**Kick-off: posable squid robot with a drill**

Owners of our building sets want a large figure to pose, play with and rebuild. We will sell a kit for a squid robot with eight tentacles, two fins, two eyes and a drill under its head. It has no batteries. The owner builds it without tools, screws or glue.

**Targets**
- Volume: 50,000 kits a year.
- Length, fin top to drill point: at most 260 mm. Mass: at most 260 g.
- Each tentacle reaches at least 150 mm from the body's axis when stretched, and the owner can give it many different curves.
- Each tentacle swings up and down through at least 90 degrees with its neighbours moved aside, and turns about its own length.
- Each tentacle holds 0.045 N m about its swing axis. The figure stands on its tentacles, with no stand.
- The fins swing at least 35 degrees each way and stay where they are put.
- The drill spins without end by hand and can't drop out.
- Tentacles, body shell and fins come off with at most 50 N.
- Indoor use, age 8 and up, EN 71-1.
- The drill looks like polished metal. Fins and eyes are clear, glowing orange.

**Must fit our building system**
- Studs 4.88 mm across and 1.7 mm high, at 8.0 mm pitch.
- Plates 3.2 mm high, with 0.1 mm side clearance.
- Bars 3.2 mm.
- Cross axles 4.8 mm over ribs 1.8 mm thick.
- Round pins 4.8 mm in 4.9 mm holes.
- Leave some places free for the owner's own elements.

**Cost**
Aim for a factory cost of 14 euros a kit, with tooling written off over three years.

**Our shop**
We are a plastics moulder. Slides in our moulds travel only along the mould's three square axes. Tools as first cut hold about ±0.04 mm; anything finer needs trial shots and fitting.

**Design reasoning**

**What a tentacle has to carry**

At the 260 g limit the figure weighs 2.55 N. Shared by six tentacles, that is 0.43 N each, and 45 N mm is reached at a lever of 105 mm. The root is therefore the critical joint. Joints further out carry less, but there are many more of them.

**Keyed bends instead of ball joints**

A chain of ball joints would pose freely. But a 10 mm ball near the root needs 45 / (0.3 × 5) = 30 N of lasting squeeze, in dozens of sockets that all have to be fitted. A one-piece limb with a bending wire needs an insert and an assembly step.

I choose identical 45 degree elbows joined by cross axles. The axle keys each seam in quarter turns, so shape carries the torque and friction only stops the seam from pulling apart. Five seams between six elbows give 4^5 = 1,024 arrangements.

The reach sets the count. With a bend radius of 29.5 mm, an elbow's chord is 2 × 29.5 × sin 22.5° = 22.6 mm, and alternate half turns put the chords in line. Root and tip add 15.6 mm, and the hinge stands 18 mm from the axis. Five elbows reach 147 mm and fail; six reach 169 mm.

**Getting two holes into an elbow**

A solid elbow, 15.6 mm across, would weigh 4.6 g. Forty-eight of them would take 221 g of the 260 g, so the elbow is a tube with 1.2 mm walls.

Its far axle hole is tilted 45 degrees, and our slides can't follow it. Two slides in line do the job: the far one forms the hole's floor and sides, and the near one runs under the outside of the bend and forms the roof.

Walls 4.7 mm apart pinch the 4.8 mm axle. I estimate 52 N of pinch, so a seam holds 52 × 2 × 0.2 = 21 N. The axle is acetal. In ABS, at a friction of 0.3, the same seam would take 31 N to part.

**A root that swings and rolls**

A clip on a handle gives the swing. For the same squeeze, friction torque grows with the handle's diameter. I estimate 70 N mm on a 5.6 mm handle, and 57 at the loose limit. Our standard 3.2 mm bar would give 70 × 3.2 / 5.6 = 40 N mm, which is too little.

The clip carries a 4.8 mm round pin that sits in the first elbow and brakes the roll. It pulls out at an estimated 18 N, which is also 18 × 2.4 = 43 N mm of roll friction. At nominal sizes, a pulled tentacle thus leaves its pin before a seam opens at 21 N or the clip lets go at about 37 N. The fits can shift the first two by 0.04 / 0.1 = 40%, so they must be set further apart.

**Eight roots round one drill**

The roots could be plates on side studs. Two studs hold 30 to 40 N in a straight pull, but the handle below them would lever them off sooner.

Instead, each root plate hangs by two hooks on two octagonal frames of 3.2 mm bars, 9.6 mm apart. The hooks open downward, and a round plate 0.1 mm above shuts them in. A 37 N pull at the handle, 17.4 mm below the upper bar, loads the lower bar with 37 × 17.4 / 9.6 = 67 N. Taken as a built-in beam 9.9 mm long, it sees 67 × 9.9 / 8 / 3.22 = 26 MPa, under the 42 or so at which ABS yields. The hook on it is stressed more, to about 37 MPa by estimate, so a pull test must prove it.

With all tentacles level, neighbouring elbow mouths stay 3.8 mm apart.

**A drill that spins and stays in**

The drill's 4.8 mm shaft runs in 4.9 mm holes in the lower frame and a bearing brick, over 7.4 mm. It goes in from below without a step. An acetal bush is then pressed on its end and shut in by the upper frame, and it takes thrust both ways with 0.2 mm of play.

The short bearing lets the point sway about 1 mm each way: 0.1 / 7.4 × 77.5. A longer one would lengthen the head, and a toy drill doesn't need it.

The cone is hollow and keyed on the shaft by a cross axle. Its point ends in a 1.4 mm flat, not a needle.

**Shell, fins and eyes**

The length limit leaves about 135 mm for the mantle once drill, head and fins are counted. I take 102.4 mm, or 32 plate heights, to save mass.

A one-piece barrel can't be moulded here: a core 45.6 mm wide won't leave through an end about 28 mm wide. Two identical halves with 1.5 mm walls close on four acetal snap pins. At each end only two sockets grip, at 15 to 20 N each, to let a hand part the mantle from the head.

Each fin clips on a slanted 3.2 mm bar. Its blade makes about 0.6 N mm when level, against an estimated 8 N mm of grip. Fins and eyes are a clear ABS grade, because polycarbonate tends to craze under a lasting grip.

**Moulds and fits**

Every piece is injection moulded. At 2.4 million elbows a year nothing else comes near the cost aim. The structure is ABS, which holds a press fit and takes chrome plating for the drill. The plating must be masked off the drill's running and gripping faces, which isn't in the model yet.

A stud is squeezed by 0.08 mm. With ±0.04 mm on both faces that grip can vanish, so gripping faces are fitted to ±0.02 mm by trial shots, which leaves at least 0.04 mm.

**Building and servicing it**

1. Press the bearing on the lower frame, insert the shaft, add the bush, then the upper frame and core plate.
2. Hang the eight root plates.
3. Press on the round plate, neck plate and eye brackets. Push in the neck axle, then fit the eyes.
4. Close the mantle on its pins, add cap and fin mount, and press it on the head.
5. Push on the drill cone, then the root clips, tentacles and fins.

Tentacles, fins and mantle are meant to come off without disturbing the head. For the mantle that is to be tested, as some seams in the head hold by only four studs. There are no cables and no bought parts.

**Check against the brief**

- Length: met, 228 mm of 260.
- Mass: 215 g of 260 by estimate; weigh the first shots.
- Reach: met, 169 mm.
- Curves: met, 1,024 arrangements of each tentacle.
- Tentacle swing: met, from about 80 degrees down to 22 up with neighbours aside. Among posed neighbours it can be less.
- Roll: met once the tentacle is swung clear of the drill and its neighbours are aside.
- Holding 0.045 N m: 0.057 expected at the loose limit, before creep, which may take 1 − 45 / 57 = 21% at most; to be worked out and tested.
- Standing on its tentacles: to be tested. As posed in the program, it also rests on the drill's point; a pose without that, its feet closer in, must be worked out. If three stretched tentacles carry everything, they slip: 2.55 / 3 × 151 = 128 N mm.
- Fins: 44 degrees each way, met. Their hold is to be tested. Pushed past the stop, they unclip.
- Drill: spins without end and can't drop out by its own weight, met. A hard pull can still draw the shaft out of its bush or the cone off the shaft; that force is to be tested.
- Removal force: 40 N at most by estimate, but at the tight limit the mantle takes 40 × 0.12 / 0.08 = 60 N, over the 50 N: missed. Its sockets must grip less. The fins' force isn't worked out. All are to be tested.
- EN 71-1: to be tested, the drill's point first.
- Appearance: met by chrome plating and clear fluorescent orange ABS.
- System fit and free places: met by design, with studs on the tips, eyes and fin mount. The grips depend on the fitted moulds.
- Cost and volume: not costed; 22 moulds, with cavities for 50,000 kits a year, must be priced. One elbow mould for all 48 places, one mould for both mantle halves and no factory assembly serve it.

Weak spots:
- The drill shaft. A side push of 5 N at the point puts 5 × 59 / 7.0 = 42 MPa on the axle under the lid, about where ABS yields. It needs a thicker axle or a stronger plastic before release.
- The roll brake. It may fall to about 25 N mm at its loose limit, well below the swing; the pose's roll loads must be compared with that.

design.py (build123d, millimetres) builds the pieces and their assembly, and ends with product, the parts list, where each made piece names the folder of its shop programs. Its other words: bodies: what moves as one, the first standing still; joins: how the copies of a body hold; joints: a tree, each at 0 in the pose drawn; order: each copy with the way it comes from, and how far; show: about six seconds of the product at work; yearly: how many are made in a year; spec: the ratings, loads, sizes and flows of such a product; drives: what moves each axis; tools: tool points with their payload; tolerances: datums, sizes and fits that matter, by piece. Part 1 of 2:

FILE: design.py
"""A posable figure of interlocking moulded toy elements. It has no motors: every axis is set by hand."""

import math

from build123d import *


# The building system's standard faces: studs, bars, cross axles and snap pins
PITCH = 8.0
PLATE = 3.2
SIDE_GAP = 0.1
ONE, TWO, FOUR = (n * PITCH - 2 * SIDE_GAP for n in (1, 2, 4))
STUD_D, STUD_H, STUD_BORE = 4.88, 1.7, 3.0
SOCKET_D, SOCKET_H = 4.8, 2.0  # grips a stud by 0.08
SOCKET_BORE, PAD_IN = 5.0, 0.6  # a round socket squeezes the free end of a hollow stud oval between two broad pads
SCALLOP = 0.02  # the seat that a stud has in a plate's inner walls
SIDE_WALL = (ONE - SOCKET_D) / 2
TUBE_D = PITCH * math.sqrt(2) - SOCKET_D
WALL, RIB = 1.2, 1.0
LEAD_IN = 0.3
DRAFT, PLATE_DRAFT = 1.0, 0.6
BAR_D = 3.2
AXLE_D, AXLE_RIB = 4.8, 1.8
CROSS_D, CROSS_SLOT, CROSS_BORE = 4.92, 1.88, 3.14
AXLE_SEAT = 4.7  # two springy walls pinch an axle's or a pin's sides by 0.1
PIN_D, PIN_BORE, PIN_L = 4.8, 2.8, 7.7
PIN_HOLE, PIN_LEDGE = 4.9, 6.8
RECESS_D, RECESS_H = 6.2, 0.8
COLLAR_D, BEAD_D, BEAD_RAMP = 5.9, 5.5, 28
BEAD_Z, BEAD_BACK = 7.15, 40  # the sloping back lets a pin be pulled out with about 19 N
SLIT_W, SLIT_L = 1.2, 6.6
COLLAR_FLAT_Y = 2.5  # keeps a pin's gate clear of the recess
CLIP_REACH, CLIP_LAND, CLIP_FLARE = 2.2, 0.3, 0.45
NOTCH_W, NOTCH_R = 5.6, 14.2

# Mantle
DRUM_R, DRUM_WALL = 24.3, 1.5
DRUM_KNEE, DRUM_SHOULDER, DRUM_NECK, DRUM_H = 9.6, 72.0, 99.2, 102.4
DRUM_NECK_R = 15.4
DRUM_NOTCH_H, RIM_LINE = 2.6, 0.3
WELL_D, WELL_BOSS_D = 6.8, 9.4
WELLS = [(x, z) for x in (-16, 16) for z in (24, 56)]
DIMPLE_Z, DIMPLE_D, DIMPLE_DEPTH, PIP_D = 35.0, 4.4, 0.4, 1.6
BULKHEAD_Z = 10.6  # second seat of the neck axle

# Fin mount and fins
MOUNT_H, MOUNT_FOOT, MOUNT_FOOT_H = 11.2, 6.0, 1.6
MOUNT_NICK_W, MOUNT_NICK_H = 3.0, 0.5
FIN_BAR_X, FIN_BAR_Z, FIN_TILT = 9.8, 8.6, 26
FIN_LUG_T, FIN_LUG_L = 1.2, 4.5
FIN_T = 2.0
FIN_CORNERS = [(3, 16), (11.5, 24), (44, 8)]  # out from the hinge line, and to each side of the middle
FIN_CLIPS, FIN_CLIP_R, FIN_CLIP_W, FIN_NECK = 29.0, 3.0, 3.0, 4.6
FIN_CLIP_SEAT, FIN_CLIP_MOUTH = 3.08, 2.9
FIN_NECK_W, FIN_SLIT_W = 4.0, 1.0  # a slit behind the seat makes the jaws springy
FIN_MARK_X, FIN_MARK_D, MARK_DEPTH = 4.8, 2.4, 0.2

# Head
FLANGE_T = 1.6
EYE_D, EYE_RIM, EYE_T, EYE_HUB_D = 16.0, 0.9, 1.1, 7.2
EYE_X, EYE_Z = 2 * PITCH + FLANGE_T, -ONE / 2
CORE_NOTCH_W = 3.6
ROUND_PLATE_Z, CORE_PLATE_Z, UPPER_HUB_Z, BEARING_Z, LOWER_HUB_Z = (-k * PLATE for k in (2, 3, 4, 6, 7))
BEARING_H = 2 * PLATE
NECK_LEG, NECK_COLLAR_H = 12.4, 0.8  # the neck axle, each side of its middle
ROOTS = 8
FRAME_R, SPOKE_T = 14.0, 1.6  # the hub frames' octagon of bars, and its spokes
HINGE_R, HINGE_Z = 18.0, -28.6  # the circle of the tentacles' handles
ROOT_PLATE_R, ROOT_PLATE_Z = 17.4, -16.0  # the middle of a root plate's inner face
HOOK_R, HOOK_SEAT, HOOK_W, HOOK_RISE, HOOK_TIP = 3.5, 3.15, 6.8, 0.5, 1.3  # a root plate hangs on both frames
HANDLE_D, CHEEK_R = 5.6, 3.0  # a thick handle brakes with a light clip

# Tentacles
# The root clip's tapered jaws stand 0.2 open on the handle. At ABS's friction of 0.3 they hold about 70 N mm (57 at the loose limit), and go on with 34 N and off with 37
ROOT_CLIP_R, ROOT_CLIP_OFFSET, ROOT_CLIP_W, ROOT_CLIP_SEAT, ROOT_CLIP_MOUTH = 4.6, 0.8, 5.2, 5.4, 5.2
ROOT_REACH, ROOT_COLLAR_D, ROOT_COLLAR_H = 5.6, 7.0, 0.8
ROOT_PIN_L, ROOT_PILOT_D, ROOT_PILOT_L = 4.0, 3.1, 7.0
ELBOW_D, ELBOW_R, ELBOW_ANGLE, ELBOW_EDGE = 15.6, 29.5, 45, 0.2
ELBOW_MARK_D, ELBOW_MARK_ANGLE = 1.0, 4
JAW_T, POST_T, LEDGE_X = 1.8, 1.3, 7.4  # inside an elbow: two walls carry the keys and pinch each axle with 52 N, which holds a seam with 21 N at a friction of 0.2
WEB_X, WEB_T, SHUT_OFF = 4.9, 1.1, 3  # the web between its two cores
MOUTH_W, CORE_L, BACK_POCKET_H, SIDE_POCKET_H, MIDDLE_FLOOR, SIDE_FLOOR = 3.6, 26.0, 14.5, 21.5, 6.5, 11.0
ELBOWS = 6
TIP_D, TIP_END_D, TIP_H, TIP_NOTCH_W = 16.4, 12.0, 9.6, 6.0
TIP_BOSS_D = 7.0

# Drill: heights are down from the cone's rim
DRILL_Z, DRILL_LEAD = -38.5, 6.0
DRILL_CORE = [(10.4, 0), (11.6, -7.5), (11.0, -14.5), (9.4, -26.5), (7.1, -38.5), (4.2, -50.5), (0.7, -61.4)]
DRILL_CREST = [(11.3, -1.5), (13.4, -6), (15.4, -12), (14.7, -18), (12.5, -27), (9.2, -40.5), (5.2, -52.5), (1.9, -58.5)]
DRILL_TURN = 175
RIDGE_CREST, RIDGE_FLANK = 0.8, 17
LID_SEAT_D, LID_SEAT_H, LID_D, LID_T = 18.0, 2.1, 17.8, 1.2
DRILL_KEY_TOP, DRILL_KEY_FOOT = -45.0, -52.0  # the cone's axle hole
DRILL_HOLLOW = [(8.4, -LID_SEAT_H), (7.6, -26.5), (5.3, -38.5), (3.9, -43.5), (2.6, DRILL_KEY_TOP)]
DRILL_POINT_BORE = 4.0
DRILL_GRIP_D, DRILL_GRIP_L = 4.72, 2.4  # the cone's pads on the shaft's axle
BUSH_D, BUSH_H, BUSH_BORE, BUSH_SEAT, BUSH_FLAT_Y, END_PLAY = 5.9, 2.0, 3.8, 3.12, 2.75, 0.2
BUSH_Z = UPPER_HUB_Z - END_PLAY / 2 - BUSH_H
SHAFT_FOOT_H, SHAFT_FILLET = 3.6, 0.5

LEAN_BACK, LEAN_RIGHT, TURN, HEIGHT = 41, 19, -24.5, 71.8
# Each tentacle: place round the head, swing, roll, and the quarter turns from elbow to elbow
TENTACLES = {
    "front": (270, -2, -7, (1, 3, 3, 1, 0)),
    "front right": (315, 4, 7, (1, 2, 1, 0, 0)),
    "right": (0, -42.5, 161.5, (1, 1, 0, 1, 0)),
    "rear right": (45, -53.5, -125.5, (3, 0, 1, 1, 3)),
    "rear": (90, 5, -116, (2, 1, 0, 0, 1)),
    "rear left": (135, -38.5, 103, (1, 0, 1, 2, 0)),
    "left": (180, -69.1, 113.5, (2, 3, 0, 0, 1)),
    "front left": (225, -15.5, -71, (1, 1, 3, 3, 1)),
}
REVERSED = {"front": 2, "front right": 2, "right": 6}  # the elbow, counted from the root, that is fitted end for end
# How far each tentacle swings and rolls from there, until it meets the head, the drill or a posed neighbour
# With the others out of its way a tentacle swings from about 80 degrees down to 22 up and, swung clear of the drill, rolls without end
SWINGS = {"front": (-58, 24), "front right": (-65, 18), "right": (-40, 64), "rear right": (-28, 64), "rear": (-85, 17), "rear left": (-31, 60), "left": (-10, 90), "front left": (-54, 37)}
ROLLS = {"front": (-73, 40), "front right": (-30, 88), "right": (-38, 22), "rear right": (-169, 64), "rear": (-66, 71), "rear left": (-47, 225), "left": (-48, 199), "front left": (-326, 8)}
NEIGHBOUR_ASIDE = {
    "right swing": {"front right roll.turn": -28},
    "left swing": {"front left roll.turn": -90},
    "front left swing": {"left roll.turn": 90},
    "front roll": {"front left swing": 35},
    "front right roll": {"right swing": 60},
}
FIN_RANGE = (-47, 41)  # until the blade meets the rim of the cap
FINS = {"right": (0, 3), "left": (180, 3)}  # side, and angle of the hinge

UP = (Align.CENTER, Align.CENTER, Align.MIN)
DOWN = (Align.CENTER, Align.CENTER, Align.MAX)
OUT = (Align.MIN, Align.CENTER, Align.MIN)


def grid(nx, ny, within=99):
    """Places on the stud grid, about the origin."""
    places = [((i - (nx - 1) / 2) * PITCH, (j - (ny - 1) / 2) * PITCH) for i in range(nx) for j in range(ny)]
    return [p for p in places if math.hypot(*p) < within]


ROUND_STUDS = grid(4, 4, within=FOUR / 2)
OUTER_STUDS = [p for p in ROUND_STUDS if p not in grid(2, 2)]


def stud(hollow=False):
    with BuildPart() as part:
        Cylinder(STUD_D / 2, STUD_H, align=UP)
        chamfer(part.edges().sort_by(Axis.Z)[-1], LEAD_IN)
        if hollow:
            Cylinder(STUD_BORE / 2, STUD_H, align=UP, mode=Mode.SUBTRACT)
    return part.part


def cross(across, rib):
    """The four-ribbed section of an axle or of its hole."""
    with BuildSketch() as section:
        Rectangle(2 * across, rib)
        Rectangle(rib, 2 * across)
        Circle(across / 2, mode=Mode.INTERSECT)
    return section.sketch


def pads(across):
    """Two broad pads that reach in along y to a circle."""
    with BuildSketch() as section:
        Rectangle(CROSS_SLOT, across + RIB)
        Circle(across / 2, mode=Mode.SUBTRACT)
    return section.sketch


def socket(depth=SOCKET_H):
    """A hollow stud's socket from its mouth at z = 0 up. It holds with 15 to 20 N."""
    with BuildPart() as part:
        Cylinder(SOCKET_BORE / 2, depth, align=UP)
        extrude(Pos(Z=PAD_IN) * pads(SOCKET_D), depth, mode=Mode.SUBTRACT)
    return part.part


def cross_hole(depth, grip=0, seat=AXLE_SEAT):
    """An axle hole from z = 0 up, a slip fit with a round middle. Up to the height of its grip, it pinches two of the axle's ribs."""
    with BuildPart() as part:
        extrude(cross(CROSS_D, CROSS_SLOT), depth)
        Cylinder(CROSS_BORE / 2, depth, align=UP)
        if grip:
            extrude(pads(seat), grip, mode=Mode.SUBTRACT)
    return part.part


def pin_hole(length, ledge, draft=0):
    """A pin's hole from z = 0 up, with a recess at each mouth; the far one begins at the ledge."""
    with BuildPart() as part:
        with BuildSketch(Plane.XY.offset(ledge)):
            Circle(PIN_HOLE / 2)
        extrude(amount=RECESS_H - ledge, taper=-draft)
        Cylinder(RECESS_D / 2, RECESS_H, align=UP)
        with Locations((0, 0, ledge)):
            Cone(RECESS_D / 2, RECESS_D / 2 + (length - ledge) * math.tan(math.radians(DRAFT)), length - ledge, align=UP)
    return part.part


def clip_section(radius, seat, mouth, neck, neck_width, offset=0):
    """An open clip for a bar at the origin: its mouth looks to -x, its neck runs to x = neck. An offset of its outside tapers the jaws."""
    throat, lip = mouth / 2, mouth / 2 + CLIP_FLARE
    land = math.sqrt(seat**2 - mouth**2) / 2 + CLIP_LAND
    with BuildSketch() as section:
        with Locations((offset, 0)):
            Circle(radius)
        Rectangle(neck, neck_width, align=(Align.MIN, Align.CENTER))
        Circle(seat / 2, mode=Mode.SUBTRACT)
        Polygon((0, throat), (-land, throat), (-CLIP_REACH, lip), (-CLIP_REACH, radius), (-2 * radius, 0), (-CLIP_REACH, -radius), (-CLIP_REACH, -lip), (-land, -throat), (0, -throat), align=None, mode=Mode.SUBTRACT)
    return section.sketch


def slab(width, length=None, height=PLATE):
    """A plate's body from z = 0 up, round if it has no length; it narrows downward by its draft."""
    with BuildSketch() as outline:
        Rectangle(width, length) if length else Circle(width / 2)
    with BuildPart() as part:
        extrude(Pos(Z=height) * outline.sketch, -height, taper=PLATE_DRAFT)
    return part.part


def narrow_underside():
    """The hollow under a plate of 1 x 2 studs, long along y: its walls and a middle pin grip two studs."""
    with BuildPart() as part:
        Box(SOCKET_D - 2 * SCALLOP, PITCH + SOCKET_D - 2 * SCALLOP, SOCKET_H, align=UP)
        Cylinder((PITCH - SOCKET_D) / 2 + SCALLOP, SOCKET_H, align=UP, mode=Mode.SUBTRACT)
        Cylinder(0.7, SOCKET_H, align=UP)
        with Locations(*grid(1, 2)):
            Cylinder(SOCKET_D / 2, SOCKET_H, align=UP)
    return part.part


def notches(width, inner, height):
    """The four gaps in a round element's rim, where a neighbour's corner studs stand."""
    with BuildPart() as part:
        with PolarLocations(inner, 4, start_angle=45):
            Box(PITCH, width, height, align=OUT)
    return part.part


def round_underside():
    """The hollow under a round plate of 2 x 2: its tube and its notched rim grip four studs."""
    with BuildPart() as part:
        with BuildSketch():
            Circle(TWO / 2 - WALL)
            Circle(TUBE_D / 2 + SCALLOP, mode=Mode.SUBTRACT)
            add(cross(CROSS_D + 2 * RIB, CROSS_SLOT + RIB), mode=Mode.SUBTRACT)
        extrude(amount=SOCKET_H)
        with Locations(*grid(2, 2)):
            Cylinder(SOCKET_D / 2, SOCKET_H, align=UP)
        add(notches(CORE_NOTCH_W, TWO / 2 - WALL, SOCKET_H))
    return part.part


DRUM_ENDS = [Rot(Z=90), Pos(Z=DRUM_H) * Rot(Z=90) * Rot(X=180)]
GRIPPING_STUD = (PITCH / 2, -1.5 * PITCH)


def make_drum_half():
    """The front half of the mixer drum; the rear half is the same piece."""
    with BuildPart() as room:
        with BuildSketch(Plane.XZ):
            inner, slant = DRUM_R - DRUM_WALL, 1.3 * DRUM_WALL
            Polygon((0, 0), (FOUR / 2 - slant, 0), (inner, DRUM_KNEE + 0.6), (inner, DRUM_SHOULDER - 0.2), (DRUM_NECK_R - DRUM_WALL, DRUM_NECK), (0, DRUM_NECK), align=None)
        revolve(axis=Axis.Z)
        lean = DRUM_R * math.tan(math.radians(DRAFT))
        with BuildSketch(Plane.YZ):
            for low, high in ((PLATE - lean, BULKHEAD_Z), (BULKHEAD_Z + RIB + lean, DRUM_NECK - 0.1)):
                Polygon((1, low), (1, high), (-DRUM_R, high - lean), (-DRUM_R, low + lean), align=None)
        extrude(amount=DRUM_R, both=True, mode=Mode.INTERSECT)
        for x, z in WELLS:
            with Locations(Plane.XZ.offset(-1) * Pos(x, z)):
                Cone(WELL_BOSS_D / 2, WELL_BOSS_D / 2 + lean, DRUM_R, align=UP, mode=Mode.SUBTRACT)
    with BuildPart() as part:
        with BuildSketch(Plane.XZ):
            Polygon((0, 0), (FOUR / 2, 0), (DRUM_R, DRUM_KNEE), (DRUM_R, DRUM_SHOULDER), (DRUM_NECK_R, DRUM_NECK), (FOUR / 2, DRUM_NECK), (FOUR / 2, DRUM_H), (0, DRUM_H), align=None)
        revolve(axis=-Axis.Z, revolution_arc=180)
        add(room.part, mode=Mode.SUBTRACT)
        # Wells with the snap pins' holes
        for x, z in WELLS:
            with Locations(Plane.XZ * Pos(x, z)):
                add(pin_hole(PIN_LEDGE + RECESS_H, PIN_LEDGE, PLATE_DRAFT), mode=Mode.SUBTRACT)
            with Locations(Plane.XZ.offset(PIN_LEDGE + RECESS_H) * Pos(x, z)):
                Cone(WELL_D / 2 - 0.2, WELL_D / 2 + 0.1, 2 * PITCH, align=UP, mode=Mode.SUBTRACT)
        # Stud sockets and notches at both ends, and the neck axle's seats; one socket grips at each end, so that a hand parts the mantle
        for end in DRUM_ENDS:
            for x, y in ROUND_STUDS:
                with Locations(Pos(x, y) * end):
                    if (x, y) == GRIPPING_STUD:
                        add(socket(), mode=Mode.SUBTRACT)
                    else:
                        Cylinder(SOCKET_BORE / 2, SOCKET_H, align=UP, mode=Mode.SUBTRACT)
        add(notches(NOTCH_W, NOTCH_R, DRUM_NOTCH_H), mode=Mode.SUBTRACT)
        add(cross_hole(BULKHEAD_Z + PLATE), mode=Mode.SUBTRACT)
        Box(PITCH, PITCH, NECK_COLLAR_H + 2 * SIDE_GAP, align=UP, mode=Mode.SUBTRACT)
        with Locations((0, 0, DRUM_H - SOCKET_H)):
            add(notches(NOTCH_W, NOTCH_R, SOCKET_H), mode=Mode.SUBTRACT)
        with Locations((0, -FOUR / 2, DRUM_NECK)):
            Box(RIM_LINE, RIM_LINE, DRUM_H - DRUM_NECK, rotation=(0, 0, 45), align=UP, mode=Mode.SUBTRACT)
        # The gate's dimple and pip
        with Locations(Plane.XZ.offset(DRUM_R - DIMPLE_DEPTH) * Pos(0, DIMPLE_Z)):
            Cone(DIMPLE_D / 2 - 0.6, DIMPLE_D / 2 + 0.6, 2 * DIMPLE_DEPTH, align=UP, mode=Mode.SUBTRACT)
            Cylinder(PIP_D / 2, DIMPLE_DEPTH, align=UP)
    return part.part


def make_drum_pin():
    """A snap pin with a middle collar. Each oval bead is round when its slit is squeezed, and springs out behind a well's ledge."""
    with BuildPart() as part:
        Cylinder(PIN_D / 2, BEAD_Z, align=UP)
        Cylinder(COLLAR_D / 2, RECESS_H - SIDE_GAP, align=UP)
        with BuildSketch(Plane.XY.offset(BEAD_Z)) as crest:
            SlotOverall(BEAD_D, PIN_D + 0.05)
        extrude(amount=PIN_L - BEAD_Z, taper=BEAD_RAMP)
        extrude(crest.sketch, -RIB / 2, taper=BEAD_BACK)
        Cylinder(PIN_BORE / 2, PIN_L, align=UP, mode=Mode.SUBTRACT)
        with Locations((0, 0, PIN_L)):
            Box(SLIT_W, BEAD_D, SLIT_L, align=DOWN, mode=Mode.SUBTRACT)
        split(bisect_by=Plane.ZX.offset(COLLAR_FLAT_Y), keep=Keep.BOTTOM)
        mirror(about=Plane.XY)
    return part.part


def make_cap():
    """A shallow lid, its top at z = 0; hollow posts reach into the drum's sockets."""
    with BuildPart() as part:
        with Locations((0, 0, -PLATE)):
            add(slab(FOUR))
        with Locations((0, 0, -WALL)):
            Cylinder(FOUR / 2 - SIDE_WALL, SOCKET_H, align=DOWN, mode=Mode.SUBTRACT)
        with BuildSketch():
            SlotCenterToCenter(PITCH, SOCKET_D + 2 * WALL)
        extrude(amount=-PLATE)
        with Locations(*[Pos(x, y, -PLATE) * Rot(X=180) for x, y in OUTER_STUDS]):
            Cone(STUD_D / 2 + 0.3, STUD_D / 2 + 0.2, PLATE, align=DOWN)
            add(stud())
            with Locations((0, 0, STUD_H)):
                Cone(STUD_BORE / 2 - 0.1, STUD_BORE / 2, STUD_H + SOCKET_H, align=DOWN, mode=Mode.SUBTRACT)
        with Locations(*[Pos(x, y) * Rot(X=180) for x, y in grid(2, 1)]):
            add(socket(PLATE), mode=Mode.SUBTRACT)
    return part.part


FIN_BAR = Pos(FIN_BAR_X, 0, FIN_BAR_Z) * Rot(Y=-FIN_TILT)


def make_fin_mount():
    """An upright plate with two studs to the front and a slanted bar between two lugs at each upper corner."""
    seat = FIN_CLIP_W + 2 * SIDE_GAP
    with BuildPart() as part:
        Box(TWO, PLATE, MOUNT_H, align=UP)
        Box(TWO, MOUNT_FOOT, MOUNT_FOOT_H, align=UP)
        with Locations((0, 0, MOUNT_H)):
            Box(MOUNT_NICK_W, PLATE, MOUNT_NICK_H, align=DOWN, mode=Mode.SUBTRACT)
        for side in (0, 180):
            bar = Rot(Z=side) * FIN_BAR
            with Locations(bar):
                Box(2 * (FIN_CLIP_R + 2 * SIDE_GAP), PLATE, seat, mode=Mode.SUBTRACT)
                Cylinder(BAR_D / 2, seat + 2 * FIN_LUG_T)
            with Locations(*[bar * Pos(Z=z) for z in (seat / 2, -seat / 2 - FIN_LUG_T)]):
                Box(FIN_LUG_L, PLATE, FIN_LUG_T, align=(Align.MAX, Align.CENTER, Align.MIN))
        with BuildSketch(Plane.XZ.offset(-PLATE / 2)):
            with Locations((0, (MOUNT_H + MOUNT_FOOT_H - SIDE_WALL) / 2)):
                Rectangle(TWO - 2 * FIN_CLIP_R, MOUNT_H - MOUNT_FOOT_H - 2 * SIDE_WALL)
        extrude(amount=SOCKET_H, mode=Mode.SUBTRACT)
        for x, _ in grid(2, 1):
            with Locations(Plane.XZ.offset(PLATE / 2) * Pos(x, MOUNT_H - PITCH / 2)):
                add(stud())
            with Locations(Pos(X=x) * Rot(X=180)):
                add(stud(hollow=True))
    return part.part


def make_fin():
    """A six-sided flag with two clips on the z axis; the upper one is at the origin."""
    middle = -FIN_CLIPS / 2
    with BuildPart() as part:
        with BuildSketch(Plane.XZ):
            Polygon(*[(x, middle - z) for x, z in FIN_CORNERS], *[(x, middle + z) for x, z in FIN_CORNERS[::-1]], align=None)
        extrude(amount=FIN_T / 2, both=True)
        for z in (0, -FIN_CLIPS):
            with BuildSketch(Plane.XY.offset(z)):
                add(clip_section(FIN_CLIP_R, FIN_CLIP_SEAT, FIN_CLIP_MOUTH, FIN_NECK, FIN_NECK_W))
                SlotOverall(2 * FIN_CLIP_R - 2 * SIDE_GAP, FIN_SLIT_W, mode=Mode.SUBTRACT)
            extrude(amount=FIN_CLIP_W / 2, both=True)
        with Locations(*[Pos(FIN_MARK_X, 0, middle) * Rot(X=side) * Pos(Z=FIN_T / 2) for side in (90, -90)]):
            Cylinder(FIN_MARK_D / 2, MARK_DEPTH, align=DOWN, mode=Mode.SUBTRACT)
    return part.part


def make_neck_plate():
    """A plate of 2 x 4 studs with an axle hole."""
    with BuildPart() as part:
        add(slab(TWO, FOUR))
        with BuildSketch():
            Rectangle(TWO - 2 * (SIDE_WALL + SCALLOP), FOUR - 2 * (SIDE_WALL + SCALLOP))
            with Locations(*grid(1, 3)):
                Circle(TUBE_D / 2 + SCALLOP, mode=Mode.SUBTRACT)
            with Locations((0, -PITCH), (0, PITCH)):
                Circle(TUBE_D / 2 - RIB)
            with Locations(*grid(2, 4)):
                Circle(SOCKET_D / 2)
        extrude(amount=SOCKET_H, mode=Mode.SUBTRACT)
        with Locations(*[(x, y, PLATE) for x, y in grid(2, 4)]):
            add(stud(hollow=True))
        add(cross_hole(PLATE, grip=SOCKET_H), mode=Mode.SUBTRACT)
    return part.part


def make_eye_bracket():
    """A plate of 1 x 2 studs with a flange that hangs down at +x and has two side studs."""
    with BuildPart() as part:
        with BuildSketch(Plane.XZ):
            back, face = PITCH / 2, PITCH / 2 + FLANGE_T
            Polygon((-ONE / 2, 0), (back, 0), (back + SIDE_GAP, PLATE - ONE), (face, PLATE - ONE), (face, PLATE), (-ONE / 2, PLATE), align=None)
        extrude(amount=TWO / 2, both=True)
        add(narrow_underside(), mode=Mode.SUBTRACT)
        for _, y in grid(1, 2):
            with Locations((0, y, PLATE)):
                add(stud())
            with Locations(Pos(face, y, PLATE + EYE_Z) * Rot(Y=90)):
                add(stud(hollow=True))
    return part.part


def make_eye_plate():
    """A plate of 1 x 2 with one stud in the middle."""
    with BuildPart() as part:
        add(slab(ONE, TWO))
        add(narrow_underside(), mode=Mode.SUBTRACT)
        with Locations((0, 0, PLATE)):
            add(stud(hollow=True))
    return part.part


def make_eye():
    """A shallow dish with a socket underneath and a hollow stud on top."""
    rim, hub = EYE_D / 2, EYE_HUB_D / 2
    with BuildPart() as part:
        with BuildSketch(Plane.XZ):
            with BuildLine():
                Polyline((hub, PLATE), (STUD_BORE / 2, PLATE), (STUD_BORE / 2, 0), (hub, 0), (hub, PLATE - EYE_T))
                RadiusArc((hub, PLATE - EYE_T), (rim - EYE_T, 0), 11)
                Polyline((rim - EYE_T, 0), (rim, 0), (rim, EYE_RIM))
                RadiusArc((rim, EYE_RIM), (hub, PLATE), -13)
            make_face()
        revolve(axis=Axis.Z)
        add(socket(), mode=Mode.SUBTRACT)
        with Locations((0, 0, PLATE)):
            add(stud(hollow=True))
    return part.part


def make_round_plate():
    """A round plate of 4 x 4 with twelve studs and an axle hole."""
    with BuildPart() as part:
        add(slab(FOUR))
        with BuildSketch():
            Circle(FOUR / 2 - SIDE_WALL)
            with Locations(*grid(3, 3)):
                Circle(TUBE_D / 2 + SCALLOP, mode=Mode.SUBTRACT)
            with Locations(*[p for p in grid(3, 3) if any(p)]):
                Circle(TUBE_D / 2 - RIB)
            add(cross(CROSS_D + 2 * RIB, CROSS_SLOT + RIB), mode=Mode.SUBTRACT)
            with Locations(*grid(2, 2)):
                Circle(SOCKET_D / 2)
        extrude(amount=SOCKET_H, mode=Mode.SUBTRACT)
        add(notches(NOTCH_W, FOUR / 2 - RIB / 2 - 0.3, SOCKET_H), mode=Mode.SUBTRACT)
        with Locations(*[(x, y, PLATE) for x, y in ROUND_STUDS]):
            add(stud())
        add(cross_hole(PLATE), mode=Mode.SUBTRACT)
    return part.part


def core_plate_body():
    with BuildPart() as part:
        add(slab(TWO))
        add(round_underside(), mode=Mode.SUBTRACT)
        with Locations(*[(x, y, PLATE) for x, y in grid(2, 2)]):
            add(stud())
    return part.part


def make_core_plate():
    """A round plate of 2 x 2 with an axle hole; the studs below it stand in the notches of its rim."""
    with BuildPart() as part:
        add(core_plate_body())
        add(cross_hole(PLATE, grip=SOCKET_H), mode=Mode.SUBTRACT)
    return part.part


def make_hub_frame():
    """A round plate of 2 x 2 with a pin hole, in an octagon of bars on eight spokes."""
    half = 180 / ROOTS
    rim, corner = TWO / 2 - WALL / 2, (FRAME_R + BAR_D / 2) / math.cos(math.radians(half))
    with BuildPart() as part:
        add(core_plate_body())
        with Locations((0, 0, PLATE / 2)):
            with PolarLocations(FRAME_R, ROOTS):
                Cylinder(BAR_D / 2, 2 * FRAME_R * math.tan(math.radians(half)), rotation=(90, 0, 0))
        with PolarLocations(rim, ROOTS, start_angle=half):
            Box(corner - rim, SPOKE_T, PLATE, align=OUT)
        Cylinder(PIN_HOLE / 2, PLATE, align=UP, mode=Mode.SUBTRACT)
        Cone(PIN_HOLE / 2 + LEAD_IN / 2, PIN_HOLE / 2, LEAD_IN, align=UP, mode=Mode.SUBTRACT)
    return part.part


BUSH_LEDGE = BEARING_H - END_PLAY - BUSH_H


def make_drill_bearing():
    """A round brick two plates high. The drill turns in its pin hole and in the lower frame's; the bush is shut in its recess by the upper frame."""
    with BuildPart() as part:
        add(slab(TWO, height=BEARING_H))
        add(round_underside(), mode=Mode.SUBTRACT)
        with BuildSketch(Plane.XY.offset(SOCKET_H)):
            Circle(TWO / 2 - WALL - SIDE_GAP)
            Circle(RECESS_D / 2 + RIB, mode=Mode.SUBTRACT)
        extrude(amount=BEARING_H - SOCKET_H - WALL, taper=DRAFT, mode=Mode.SUBTRACT)
        with Locations(*[(x, y, BEARING_H) for x, y in grid(2, 2)]):
            add(stud())
        with BuildSketch(Plane.XY.offset(BUSH_LEDGE)):
            Circle(PIN_HOLE / 2)
        extrude(amount=-BUSH_LEDGE, taper=-PLATE_DRAFT, mode=Mode.SUBTRACT)
        with BuildSketch(Plane.XY.offset(BUSH_LEDGE)):
            Circle(RECESS_D / 2)
        extrude(amount=BEARING_H - BUSH_LEDGE, taper=-DRAFT, mode=Mode.SUBTRACT)
    return part.part


def axle(length):
    """A cross axle along z, about its middle."""
    with BuildPart() as blank:
        Cylinder(AXLE_D / 2, length)
        chamfer(blank.edges().filter_by(GeomType.CIRCLE), 2 * LEAD_IN)
    with BuildPart() as part:
        extrude(cross(2 * AXLE_D, AXLE_RIB), length / 2, both=True)
        add(blank.part, mode=Mode.INTERSECT)
    return part.part


def make_neck_axle():
    """An axle with a stop in the middle, which lands on the neck plate and keeps its end clear of the drill."""
    with BuildPart() as part:
        add(axle(2 * NECK_LEG + NECK_COLLAR_H))
        Cylinder(COLLAR_D / 2, NECK_COLLAR_H)
    return part.part


# In a root plate, +y runs down the head and +z toward its axis
HANDLE_Y, HANDLE_Z = ROOT_PLATE_Z - HINGE_Z, PLATE + ROOT_PLATE_R - HINGE_R
HOOKS_Y, HOOK_Z = [ROOT_PLATE_Z - level - PLATE / 2 for level in (UPPER_HUB_Z, LOWER_HUB_Z)], PLATE + ROOT_PLATE_R - FRAME_R
SPUR_Y = ROOT_PLATE_Z - ROUND_PLATE_Z + SIDE_GAP


def hook_section():
    """A hook for a bar at the origin: it stands on the plate below it and opens to +x."""
    foot, seat = PLATE - HOOK_Z, HOOK_SEAT / 2
    with BuildSketch() as section:
        with Locations((-HOOK_RISE, 0)):
            Circle(HOOK_R)
        Polygon((-HOOK_RISE - HOOK_R, 0), (-HOOK_RISE - HOOK_R, foot), (HOOK_TIP, foot), (HOOK_TIP, 0), align=None)
        Circle(seat, mode=Mode.SUBTRACT)
        Polygon((0, -seat), (HOOK_TIP / 2, -seat), (HOOK_TIP, -seat - LEAD_IN), (HOOK_TIP, foot), (PITCH, 0), (HOOK_TIP, -foot), (HOOK_TIP, seat + LEAD_IN), (HOOK_TIP / 2, seat), (0, seat), align=None, mode=Mode.SUBTRACT)
    return section.sketch


def make_root_plate():
    """A plate of 1 x 2 with two hooks on top and a handle between two cheeks at its +y end.
    The hooks open down the head, so that no pull on a tentacle lifts them; the upper one ends under the round plate."""
    jaw = HOOK_Z - HOOK_SEAT / 2
    with BuildPart() as part:
        with BuildSketch(Plane.YZ):
            Polygon((-TWO / 2, 0), (TWO / 2, 0), (HANDLE_Y, HANDLE_Z - CHEEK_R), (HANDLE_Y, HANDLE_Z + CHEEK_R), (HOOKS_Y[1] + HOOK_TIP, jaw - CLIP_FLARE), (HOOKS_Y[1] - HOOK_R, PLATE), (-TWO / 2, PLATE), align=None)
            with Locations((HANDLE_Y, HANDLE_Z)):
                Circle(CHEEK_R)
        extrude(amount=ONE / 2, both=True)
        with Locations((0, TWO / 2 - RIB / 2, 0)):
            Box(ROOT_CLIP_W + 2 * SIDE_GAP, TWO, TWO, align=(Align.CENTER, Align.MIN, Align.CENTER), mode=Mode.SUBTRACT)
        with Locations((0, HANDLE_Y, HANDLE_Z)):
            Cylinder(HANDLE_D / 2, ONE, rotation=(0, 90, 0))
            Cylinder(STUD_BORE / 2, ONE, rotation=(0, 90, 0), mode=Mode.SUBTRACT)
        with BuildSketch(Plane.YZ):
            for y in HOOKS_Y:
                with Locations((y, HOOK_Z)):
                    add(hook_section())
            # A spur reaches up to the round plate, behind an eye bracket's flange
            with Locations((SPUR_Y, jaw - LEAD_IN)):
                Rectangle(SOCKET_H, 2 * WALL, align=Align.MIN)
            with Locations((-TWO / 2, jaw - LEAD_IN)):
                Rectangle(PITCH, PITCH, align=Align.MAX, mode=Mode.SUBTRACT)
        extrude(amount=HOOK_W / 2, both=True)
        add(narrow_underside(), mode=Mode.SUBTRACT)
        with Locations(*[(x, y, SOCKET_H) for x, y in grid(1, 2)]):
            Cylinder(STUD_BORE / 2, LEAD_IN, align=UP, mode=Mode.SUBTRACT)
    return part.part


def make_root_clip():
    """A clip for a handle along y. Along +z it has a collar, a friction pin for an elbow's mouth, and a pilot that steadies it."""
    with BuildPart() as part:
        side = Plane(origin=(0, 0, 0), x_dir=(0, 0, 1), z_dir=(0, 1, 0))
        extrude(side * clip_section(ROOT_CLIP_R, ROOT_CLIP_SEAT, ROOT_CLIP_MOUTH, ROOT_REACH - ROOT_COLLAR_H, ROOT_CLIP_W, ROOT_CLIP_OFFSET), ROOT_CLIP_W / 2, both=True)
        with BuildSketch(Plane.XZ * Pos(Y=ROOT_REACH)) as outline:
            collar, pin, pilot = ROOT_COLLAR_D / 2, PIN_D / 2, ROOT_PILOT_D / 2
            Polygon((0, -ROOT_COLLAR_H), (collar, -ROOT_COLLAR_H), (collar, 0), (pin, 0), (pin, ROOT_PIN_L - LEAD_IN), (pin - LEAD_IN, ROOT_PIN_L), (pilot, ROOT_PIN_L), (pilot, ROOT_PILOT_L - LEAD_IN), (pilot - LEAD_IN, ROOT_PILOT_L), (0, ROOT_PILOT_L), align=None)
            fillet(outline.vertices().sort_by_distance((pilot, ROOT_PIN_L))[0], LEAD_IN)
        revolve(axis=Axis.Z)
    return part.part


ELBOW_END = Pos(X=ELBOW_R) * Rot(Y=ELBOW_ANGLE) * Pos(X=-ELBOW_R)
ELBOW_SLOPE = 1 / math.tan(math.radians(ELBOW_ANGLE))
ELBOW_MARKS = [Pos(X=ELBOW_R) * Rot(Y=angle) * Pos(-ELBOW_R, -ELBOW_D / 2) for angle in (ELBOW_MARK_ANGLE, ELBOW_ANGLE - ELBOW_MARK_ANGLE)]


def elbow_tube(diameter):
    with BuildPart() as part:
        with BuildSketch(Plane.XY.rotated((0, 0, 180))):
            Circle(diameter / 2)
        revolve(axis=Axis((ELBOW_R, 0, 0), (0, 1, 0)), revolution_arc=ELBOW_ANGLE)
    return part.part


def elbow_skin():
    with BuildPart() as part:
        add(elbow_tube(ELBOW_D))
        chamfer([face.outer_wire().edge() for face in part.faces().filter_by(GeomType.PLANE)], ELBOW_EDGE)
        with Locations(*[mark * Rot(X=90) for mark in ELBOW_MARKS]):
            Cylinder(ELBOW_MARK_D / 2, 2 * MARK_DEPTH, mode=Mode.SUBTRACT)
    return part.part


def far(across, depth):
    """(x, z) of a point in an elbow's far axle hole: so far toward the outside of the bend, and so deep."""
    point = (ELBOW_END * Pos(-across, 0, -depth)).position
    return point.X, point.Z


AXLE_STOP_Z = far(-AXLE_D / 2, PITCH - 2 * LEAD_IN)[1]  # the far axle's chamfer lands on the web
CORES_MEET = Plane((WEB_X - 2 * SIDE_GAP, 0, AXLE_STOP_Z)).rotated((0, 90 - SHUT_OFF, 0))
JAW_Y, KEY_Y, RIM = AXLE_SEAT / 2, CROSS_SLOT / 2, ELBOW_D / 2 - WALL - SIDE_GAP
MOUTH_H = ROOT_PIN_L + LEAD_IN


def elbow_near_hollow():
    """The near axle hole with a round mouth for a root's pin, between two springy walls, and a pocket on every side of it.
    Its core runs on under the outside of the bend and forms the roof of the far hole."""
    key = KEY_Y + POST_T
    with BuildPart() as part:
        # Pockets beside, behind and before the hole
        with BuildSketch():
            Circle(RIM)
            Rectangle(ELBOW_D, 2 * (JAW_Y + JAW_T), mode=Mode.SUBTRACT)
            split(bisect_by=Plane.YZ.offset(WEB_X), keep=Keep.BOTTOM)
        extrude(amount=SIDE_POCKET_H, taper=PLATE_DRAFT)
        with BuildSketch():
            with Locations((-key, 0)):
                Rectangle(RIM, CROSS_D + LEAD_IN, align=(Align.MAX, Align.CENTER))
            Circle(RIM, mode=Mode.INTERSECT)
        extrude(amount=BACK_POCKET_H, taper=PLATE_DRAFT)
        with BuildSketch():
            with Locations((key, 0)):
                Rectangle(WEB_X - key, CROSS_D + LEAD_IN, align=(Align.MIN, Align.CENTER))
        extrude(amount=CORE_L, taper=PLATE_DRAFT)
        # The hole, its mouth, and a narrower core behind the axle's stop
        add(cross_hole(PITCH))
        with BuildSketch():
            Rectangle(2 * (key + RIB), CROSS_SLOT + LEAD_IN)
        extrude(amount=CORE_L, taper=PLATE_DRAFT)
        Cylinder(CROSS_D / 2, MOUTH_H, align=UP)
        Box(2 * (key + RIB), MOUTH_W, MOUTH_H, align=UP)
        extrude(pads(AXLE_SEAT), PITCH, mode=Mode.SUBTRACT)
        with BuildSketch(Plane.XY.offset(PITCH)):
            Rectangle(CROSS_SLOT, AXLE_SEAT - WALL)
        extrude(amount=CORE_L - PITCH, taper=PLATE_DRAFT)
        # The rib that roofs the far hole
        with BuildSketch(Plane.XZ):
            x, z = far(CROSS_D / 2, 0)
            Polygon((KEY_Y, z - (x - KEY_Y) * ELBOW_SLOPE), (x, z), (x, CORE_L), (KEY_Y - LEAD_IN, CORE_L), align=None)
        extrude(amount=KEY_Y, both=True, mode=Mode.SUBTRACT)
        add(elbow_tube(ELBOW_D - 2 * WALL), mode=Mode.INTERSECT)
    return part.part


def elbow_far_hollow():
    """The far axle hole, square to its face, between the same two walls; and a pocket on each side of them.
    The mould's slides run in line, so this core forms the hole's floor and sides and leaves its roof to the near one."""
    back, side = WEB_X + WEB_T, JAW_Y + JAW_T
    with BuildPart() as part:
        with Locations((WEB_X - RIB, 0, AXLE_STOP_Z)):
            Box(ELBOW_D, AXLE_SEAT, CORE_L - AXLE_STOP_Z, align=OUT)
        # A ledge on each wall bears one of the axle's side ribs
        for y in (KEY_Y, -KEY_Y - JAW_Y):
            with BuildSketch(Plane.XZ.offset(y)):
                x, z = far(-KEY_Y, PITCH)
                Polygon((x, z), (x, AXLE_STOP_Z), (LEDGE_X + SIDE_GAP, AXLE_STOP_Z), (LEDGE_X, z + (LEDGE_X - x) * ELBOW_SLOPE), align=None)
            extrude(amount=JAW_Y, mode=Mode.SUBTRACT)
        # Pockets under the hole and beside it
        with BuildSketch(Plane.XY.offset(AXLE_STOP_Z)):
            for x, width in ((back, CROSS_SLOT), (LEDGE_X + SIDE_GAP, AXLE_SEAT)):
                with Locations((x, 0)):
                    Rectangle(PITCH, width, align=(Align.MIN, Align.CENTER))
        extrude(amount=AXLE_STOP_Z - MIDDLE_FLOOR, dir=(0, 0, -1), taper=PLATE_DRAFT)
        with BuildSketch(Plane.XY.offset(CORE_L)):
            Polygon((back, side), (ELBOW_D, side), (ELBOW_D, RIM), (back + JAW_T, RIM), (back, RIM - WALL), align=None)
            mirror(about=Plane.XZ)
        extrude(amount=CORE_L - SIDE_FLOOR, dir=(0, 0, -1), taper=PLATE_DRAFT)
        split(bisect_by=CORES_MEET, keep=Keep.TOP)
        add(elbow_tube(ELBOW_D - 2 * WALL), mode=Mode.INTERSECT)
    return part.part


def make_elbow():
    """An eighth of a ring with a standard axle hole square to each end. It starts along +z and bends toward +x."""
    with BuildPart() as part:
        add(elbow_skin())
        add(elbow_near_hollow(), mode=Mode.SUBTRACT)
        add(elbow_far_hollow(), mode=Mode.SUBTRACT)
    return part.part


def make_cross_axle():
    """The standard axle of two modules: it keys two elbows in any of four positions, and fits either way round."""
    return axle(TWO)


def make_tip():
    """A cut-off cone on a notched skirt, with an axle hole and a hollow stud."""
    with BuildPart() as part:
        with BuildSketch(Plane.XZ):
            skirt, boss, roof = ELBOW_D / 2, TIP_BOSS_D / 2, TIP_H - SIDE_WALL
            Polygon((0, PLATE), (boss, PLATE), (boss + 0.1, roof), (TIP_END_D / 2 - RIB, roof), (skirt - WALL - 0.1, PLATE), (skirt - WALL, 0), (skirt - 0.05, 0), (skirt, PLATE), (TIP_D / 2, PLATE), (TIP_END_D / 2, TIP_H), (0, TIP_H), align=None)
        revolve(axis=Axis.Z)
        add(notches(TIP_NOTCH_W, skirt - 2 * WALL, PLATE), mode=Mode.SUBTRACT)
        with Locations((0, 0, TIP_H)):
            add(stud())
        add(cross_hole(PITCH, grip=PLATE + SOCKET_H), mode=Mode.SUBTRACT)
        with Locations((0, 0, PITCH)):
            Cone(STUD_BORE / 2 - 0.1, STUD_BORE / 2, TIP_H + STUD_H - PITCH, align=UP, mode=Mode.SUBTRACT)
    return part.part


def radius_at(profile, z):
    """The radius of a falling profile of (radius, z) at a height."""
    for (r0, z0), (r1, z1) in zip(profile, profile[1:]):
        if z >= z1:
            break
    return r0 + (r1 - r0) * (z - z0) / (z1 - z0)


def drill_ridge():
    """The right-hand ridge: a trapezoid led down the cone, rising out of it and sinking back at the point.
    It runs level where it crosses the mould's parting, y = 0, so that both halves draw off it."""
    top, bottom, step = DRILL_CREST[0][1], DRILL_CREST[-1][1], 15
    sections = []
    for k in range(round((top - bottom) / DRILL_LEAD * 360 / step) + 1):
        turned = math.radians(k * step)
        z = top - (turned - math.sin(2 * turned) / 2) / math.tau * DRILL_LEAD
        crest = radius_at(DRILL_CREST, z)
        foot = radius_at(DRILL_CORE, z) - 0.7
        half = RIDGE_CREST / 2 + (crest - foot) * math.tan(math.radians(RIDGE_FLANK))
        corners = [(foot, z - half), (crest, z - RIDGE_CREST / 2), (crest, z + RIDGE_CREST / 2), (foot, z + half)]
        sections.append([Vector(r, 0, h).rotate(Axis.Z, -k * step) for r, h in corners])
    flanks, half_turn = [], 180 // step
    for first in range(0, len(sections) - 1, half_turn):
        rails = [Edge.make_spline(list(points), parameters=list(range(half_turn + 1))) for points in zip(*sections[first:first + half_turn + 1])]
        flanks += [Face.make_surface_from_curves(rails[k - 1], rails[k]) for k in range(4)]
    ends = [Face(Wire.make_polygon(section)) for section in (sections[0], sections[-1])]
    return Solid(Shell(flanks + ends))


def drill_hollow():
    """The room inside the cone, with the seat of the shaft's lid and, near the point, its axle hole."""
    with BuildPart() as part:
        with BuildSketch(Plane.XZ):
            seat = LID_SEAT_D / 2
            Polygon((0, 0), (0, DRILL_KEY_TOP), *DRILL_HOLLOW[::-1], (seat, -LID_SEAT_H), (seat, -LEAD_IN), (seat + LEAD_IN, 0), align=None)
        revolve(axis=Axis.Z)
        with Locations((0, 0, DRILL_KEY_FOOT)):
            add(cross_hole(DRILL_KEY_TOP - DRILL_KEY_FOOT, grip=DRILL_GRIP_L, seat=DRILL_GRIP_D))
            Cone(RIB, CROSS_BORE / 2 - 0.1, DRILL_POINT_BORE, align=DOWN)
    return part.part


def drill_skin():
    with BuildPart() as part:
        with BuildSketch(Plane.YZ):
            Polygon((0, 0), *DRILL_CORE, (0, DRILL_CORE[-1][1]), align=None)
        revolve(axis=Axis.Z)
        add(drill_ridge())
    return part.part


def make_drill_cone():
    """A hollow cone with a spiral ridge; its rim is at z = 0."""
    with BuildPart() as part:
        add(drill_skin())
        add(drill_hollow(), mode=Mode.SUBTRACT)
    return part.part


SHAFT_SHOULDER = BUSH_Z - DRILL_Z
SHAFT_END = DRILL_KEY_FOOT + 2 * SIDE_GAP


def make_drill_shaft():
    """From the top: a bar for the bush, the shaft, which runs in the head without a step, a lid for the cone's mouth, and a cross axle that keys the cone.
    It has the cone's origin."""
    with BuildPart() as part:
        with BuildSketch(Plane.XZ) as outline:
            low, lid = -LID_SEAT_H, LID_D / 2
            Polygon((0, low - LEAD_IN), (DRILL_HOLLOW[0][0] - 0.2, low), (lid, low), (lid, low + LID_T), (COLLAR_D / 2, low + LID_T + LEAD_IN), (COLLAR_D / 2, SHAFT_FOOT_H), (PIN_D / 2, SHAFT_FOOT_H), (PIN_D / 2, SHAFT_SHOULDER), (0, SHAFT_SHOULDER), align=None)
            fillet(outline.vertices().sort_by_distance((PIN_D / 2, SHAFT_FOOT_H))[0], SHAFT_FILLET)
        revolve(axis=Axis.Z)
        with Locations((0, 0, SHAFT_SHOULDER)):
            Cylinder(BAR_D / 2, BUSH_H, align=UP)
        chamfer(part.edges().sort_by(Axis.Z)[-1], LEAD_IN)
        with Locations((0, 0, (SHAFT_END + low + RIB) / 2)):
            add(axle(low + RIB - SHAFT_END))
    return part.part


def make_drill_bush():
    """A ring that springs oval over the shaft's bar and takes the drill's thrust. It stays in the head if the drill is pulled out; its gate is on the flat."""
    with BuildPart() as part:
        with BuildSketch():
            Circle(BUSH_D / 2)
            Circle(BUSH_BORE / 2, mode=Mode.SUBTRACT)
            add(pads(BUSH_SEAT))
        extrude(amount=BUSH_H)
        split(bisect_by=Plane.ZX.offset(BUSH_FLAT_Y), keep=Keep.BOTTOM)
    return part.part

# Where each piece lies
BODY = Pos(Z=HEIGHT) * Rot(-LEAN_BACK, LEAN_RIGHT, TURN)
SIDES = [BODY, BODY * Rot(Z=180)]
CAP_AT = BODY * Pos(Z=DRUM_H + PLATE)
DRILL_AT = BODY * Pos(Z=DRILL_Z) * Rot(Z=DRILL_TURN)
PINS_AT = [BODY * Pos(x, 0, z) * Rot(X=90) for x, z in WELLS]
FINS_AT = [CAP_AT * Rot(Z=side) * FIN_BAR * Rot(Z=angle) for side, angle in FINS.values()]
EYE_PLATES_AT = [side * Pos(EYE_X, 0, EYE_Z) * Rot(Y=90) for side in SIDES]
ROOT_PLATES_AT, CLIPS_AT, ELBOWS_AT, AXLES_AT, TIPS_AT = [], [], [], [], []
for name, (around, swing, roll, turns) in TENTACLES.items():
    ROOT_PLATES_AT.append(BODY * Rot(Z=around) * Pos(ROOT_PLATE_R + PLATE, 0, ROOT_PLATE_Z) * Rot(Y=-90) * Rot(Z=90))
    CLIPS_AT.append(BODY * Rot(Z=around) * Pos(HINGE_R, 0, HINGE_Z) * Rot(Y=90 - swing))
    seam = CLIPS_AT[-1] * Pos(Z=ROOT_REACH) * Rot(Z=roll)
    for number, quarters in enumerate((0, *turns), 1):
        start = seam * Rot(Z=90 * quarters)
        seam = start * ELBOW_END
        ELBOWS_AT.append(seam * Rot(X=180) if number == REVERSED.get(name) else start)
        AXLES_AT.append(seam)
    TIPS_AT.append(seam)

if __name__ == "__main__":
    hub_frame, drum_half, drum_pin, fin = make_hub_frame(), make_drum_half(), make_drum_pin(), make_fin()
    eye_bracket, eye_plate, eye = make_eye_bracket(), make_eye_plate(), make_eye()
    root_plate, root_clip, elbow, cross_axle, tip = make_root_plate(), make_root_clip(), make_elbow(), make_cross_axle(), make_tip()
    assembly = Compound(children=[
        *[BODY * Pos(Z=level) * hub_frame for level in (UPPER_HUB_Z, LOWER_HUB_Z)],  # Hub frame
        *[place * root_plate for place in ROOT_PLATES_AT],  # Root plate
        BODY * Pos(Z=CORE_PLATE_Z) * make_core_plate(),  # Core plate-1
        BODY * Pos(Z=BEARING_Z) * make_drill_bearing(),  # Drill bearing-1
        BODY * Pos(Z=ROUND_PLATE_Z) * make_round_plate(),  # Round plate-1
        BODY * Pos(Z=-PLATE) * make_neck_plate(),  # Neck plate-1
        BODY * Pos(Z=NECK_COLLAR_H / 2) * make_neck_axle(),  # Neck axle-1
        *[side * Pos(1.5 * PITCH, 0, -PLATE) * eye_bracket for side in SIDES],  # Eye bracket
        *[place * eye_plate for place in EYE_PLATES_AT],  # Eye plate
        *[place * Pos(Z=PLATE) * eye for place in EYE_PLATES_AT],  # Eye
        *[side * drum_half for side in SIDES],  # Drum half
        *[place * drum_pin for place in PINS_AT],  # Drum pin
        CAP_AT * make_cap(),  # Cap-1
        CAP_AT * make_fin_mount(),  # Fin mount-1
        *[place * fin for place in FINS_AT],  # Fin
        DRILL_AT * make_drill_shaft(),  # Drill shaft-1
        DRILL_AT * make_drill_cone(),  # Drill cone-1
        DRILL_AT * Pos(Z=SHAFT_SHOULDER) * make_drill_bush(),  # Drill bush-1
        *[place * root_clip for place in CLIPS_AT],  # Root clip
        *[place * elbow for place in ELBOWS_AT],  # Elbow
        *[place * cross_axle for place in AXLES_AT],  # Cross axle
        *[place * tip for place in TIPS_AT],  # Tip
    ])


def at(place):
    return [round(v, 3) for v in place.position]


def way(place, x=0, y=0, z=0):
    """A direction of a placed piece, in the product's frame."""
    return [round(v, 5) for v in (place * Pos(x, y, z)).position - place.position]


def put(copies, source, travel):
    return {"put": copies, "from": source, "travel": travel}


def copies(name, count, first=1):
    return [f"{name}-{k}" for k in range(first, first + count)]


BLACK, BLUE, ORANGE = "#0b0b0d plastic", "#0a56ad plastic", "#e6380a plastic"  # the orange resin is clear and fluorescent
KINDS = [
    ("Hub frame", "ABS", BLACK), ("Root plate", "ABS", BLACK), ("Core plate", "ABS", BLACK), ("Drill bearing", "ABS", BLACK),
    ("Round plate", "ABS", BLACK), ("Neck plate", "ABS", BLACK), ("Neck axle", "acetal (POM)", BLACK),
    ("Eye bracket", "ABS", BLACK), ("Eye plate", "ABS", BLACK), ("Eye", "ABS", ORANGE),  # eyes and fins are of the clear grade, MABS, which bears a lasting grip without crazing
    ("Drum half", "ABS", BLUE), ("Drum pin", "acetal (POM)", BLACK), ("Cap", "ABS", BLUE), ("Fin mount", "ABS", BLUE), ("Fin", "ABS", ORANGE),
    ("Drill shaft", "ABS", "chrome"), ("Drill cone", "ABS", "chrome"),
    ("Drill bush", "acetal (POM)", BLACK),
    ("Root clip", "ABS", BLACK), ("Elbow", "ABS", BLACK), ("Cross axle", "acetal (POM)", BLACK), ("Tip", "ABS", BLACK),
]
CORE = ["Neck plate-1", "Round plate-1", "Core plate-1", "Hub frame-1", "Drill bearing-1", "Hub frame-2"]
ABOVE, BELOW = way(BODY, z=1), way(BODY, z=-1)

bodies = {"body": ["Hub frame-1"], "drill": ["Drill shaft-1", "Drill cone-1", "Drill bush-1"]}
joints = [{"name": "drill", "type": "hinge", "on": "body", "moves": "drill", "at": at(BODY * Pos(Z=BEARING_Z)), "axis": ABOVE}]
pressed = [
    *[(plate, frame) for plate in copies("Root plate", ROOTS) for frame in copies("Hub frame", 2)],
    *zip(CORE, CORE[1:]),
    ("Neck axle-1", "Neck plate-1"), ("Neck axle-1", "Core plate-1"),
    *[pair for k in (1, 2) for pair in (("Round plate-1", f"Eye bracket-{k}"), (f"Eye bracket-{k}", f"Eye plate-{k}"), (f"Eye plate-{k}", f"Eye-{k}"), ("Neck plate-1", f"Drum half-{k}"), ("Cap-1", f"Drum half-{k}"))],
    ("Fin mount-1", "Cap-1"), ("Drill shaft-1", "Drill cone-1"), ("Drill shaft-1", "Drill bush-1"),
]
snapped = [(pin, half) for pin in copies("Drum pin", len(WELLS)) for half in copies("Drum half", 2)]
snapped += [(fin, "Fin mount-1") for fin in copies("Fin", len(FINS))]
snapped += zip(copies("Root clip", ROOTS), copies("Root plate", ROOTS))
order = [
    {"put": ["Hub frame-2"]},
    put(["Drill bearing-1"], ABOVE, 10), put(["Drill shaft-1"], BELOW, 12), put(["Drill bush-1"], ABOVE, 6),
    *[put([piece], ABOVE, 10) for piece in ("Hub frame-1", "Core plate-1")],
    *[{"put": [f"Root plate-{k}"], "path": [way(place, y=-PLATE), way(place, z=-PITCH)]} for k, place in enumerate(ROOT_PLATES_AT, 1)],
    *[put([piece], ABOVE, 10) for piece in ("Round plate-1", "Neck plate-1", "Eye bracket-1", "Eye bracket-2")],
    put(["Neck axle-1"], ABOVE, 20),
    *[put([f"{name}-{k}"], way(place, z=1), 5) for k, place in enumerate(EYE_PLATES_AT, 1) for name in ("Eye plate", "Eye")],
    {"group": "mantle", "steps": [{"put": ["Drum half-2"]}, put(copies("Drum pin", len(WELLS)), way(BODY, y=-1), 10), put(["Drum half-1"], way(BODY, y=-1), 10), put(["Cap-1"], ABOVE, 5), put(["Fin mount-1"], ABOVE, 5)]},
    put(["@mantle"], ABOVE, 20),
    put(["Drill cone-1"], BELOW, 55),
    *[put([f"Root clip-{k}"], way(place, z=1), 8) for k, place in enumerate(CLIPS_AT, 1)],
]
for k, name in enumerate(TENTACLES):
    clip, last, first = f"Root clip-{k + 1}", f"Tip-{k + 1}", k * ELBOWS
    elbows, axles = copies("Elbow", ELBOWS, first + 1), copies("Cross axle", ELBOWS, first + 1)
    bodies[f"{name} root"], bodies[f"{name} tentacle"] = [clip], [*elbows, *axles, last]
    joints += [
        {"name": f"{name} swing", "type": "hinge", "on": "body", "moves": f"{name} root", "at": at(CLIPS_AT[k]), "axis": way(CLIPS_AT[k], y=-1), "range": SWINGS[name], "lifted": True, "holds_by": [clip, f"Root plate-{k + 1}"]},
        {"name": f"{name} roll", "type": "turn-slide", "comes_out": True, "on": f"{name} root", "moves": f"{name} tentacle", "at": at(ELBOWS_AT[first] * Pos(Z=PITCH / 2)), "axis": way(CLIPS_AT[k], z=1), "range": {"turn": ROLLS[name], "slide": [0, ROOT_PIN_L]}, "lifted": True, "holds_by": [clip, elbows[0]]},
    ]
    steps = [{"put": elbows[:1]}]
    for before, key, after, place in zip(elbows, axles, [*elbows[1:], last], AXLES_AT[first:]):
        pressed += [(key, before), (key, after)]
        steps += [put([piece], way(place, z=1), 10) for piece in (key, after)]
    order += [{"group": f"{name} tentacle", "steps": steps}, put([f"@{name} tentacle"], way(CLIPS_AT[k], z=1), PITCH)]
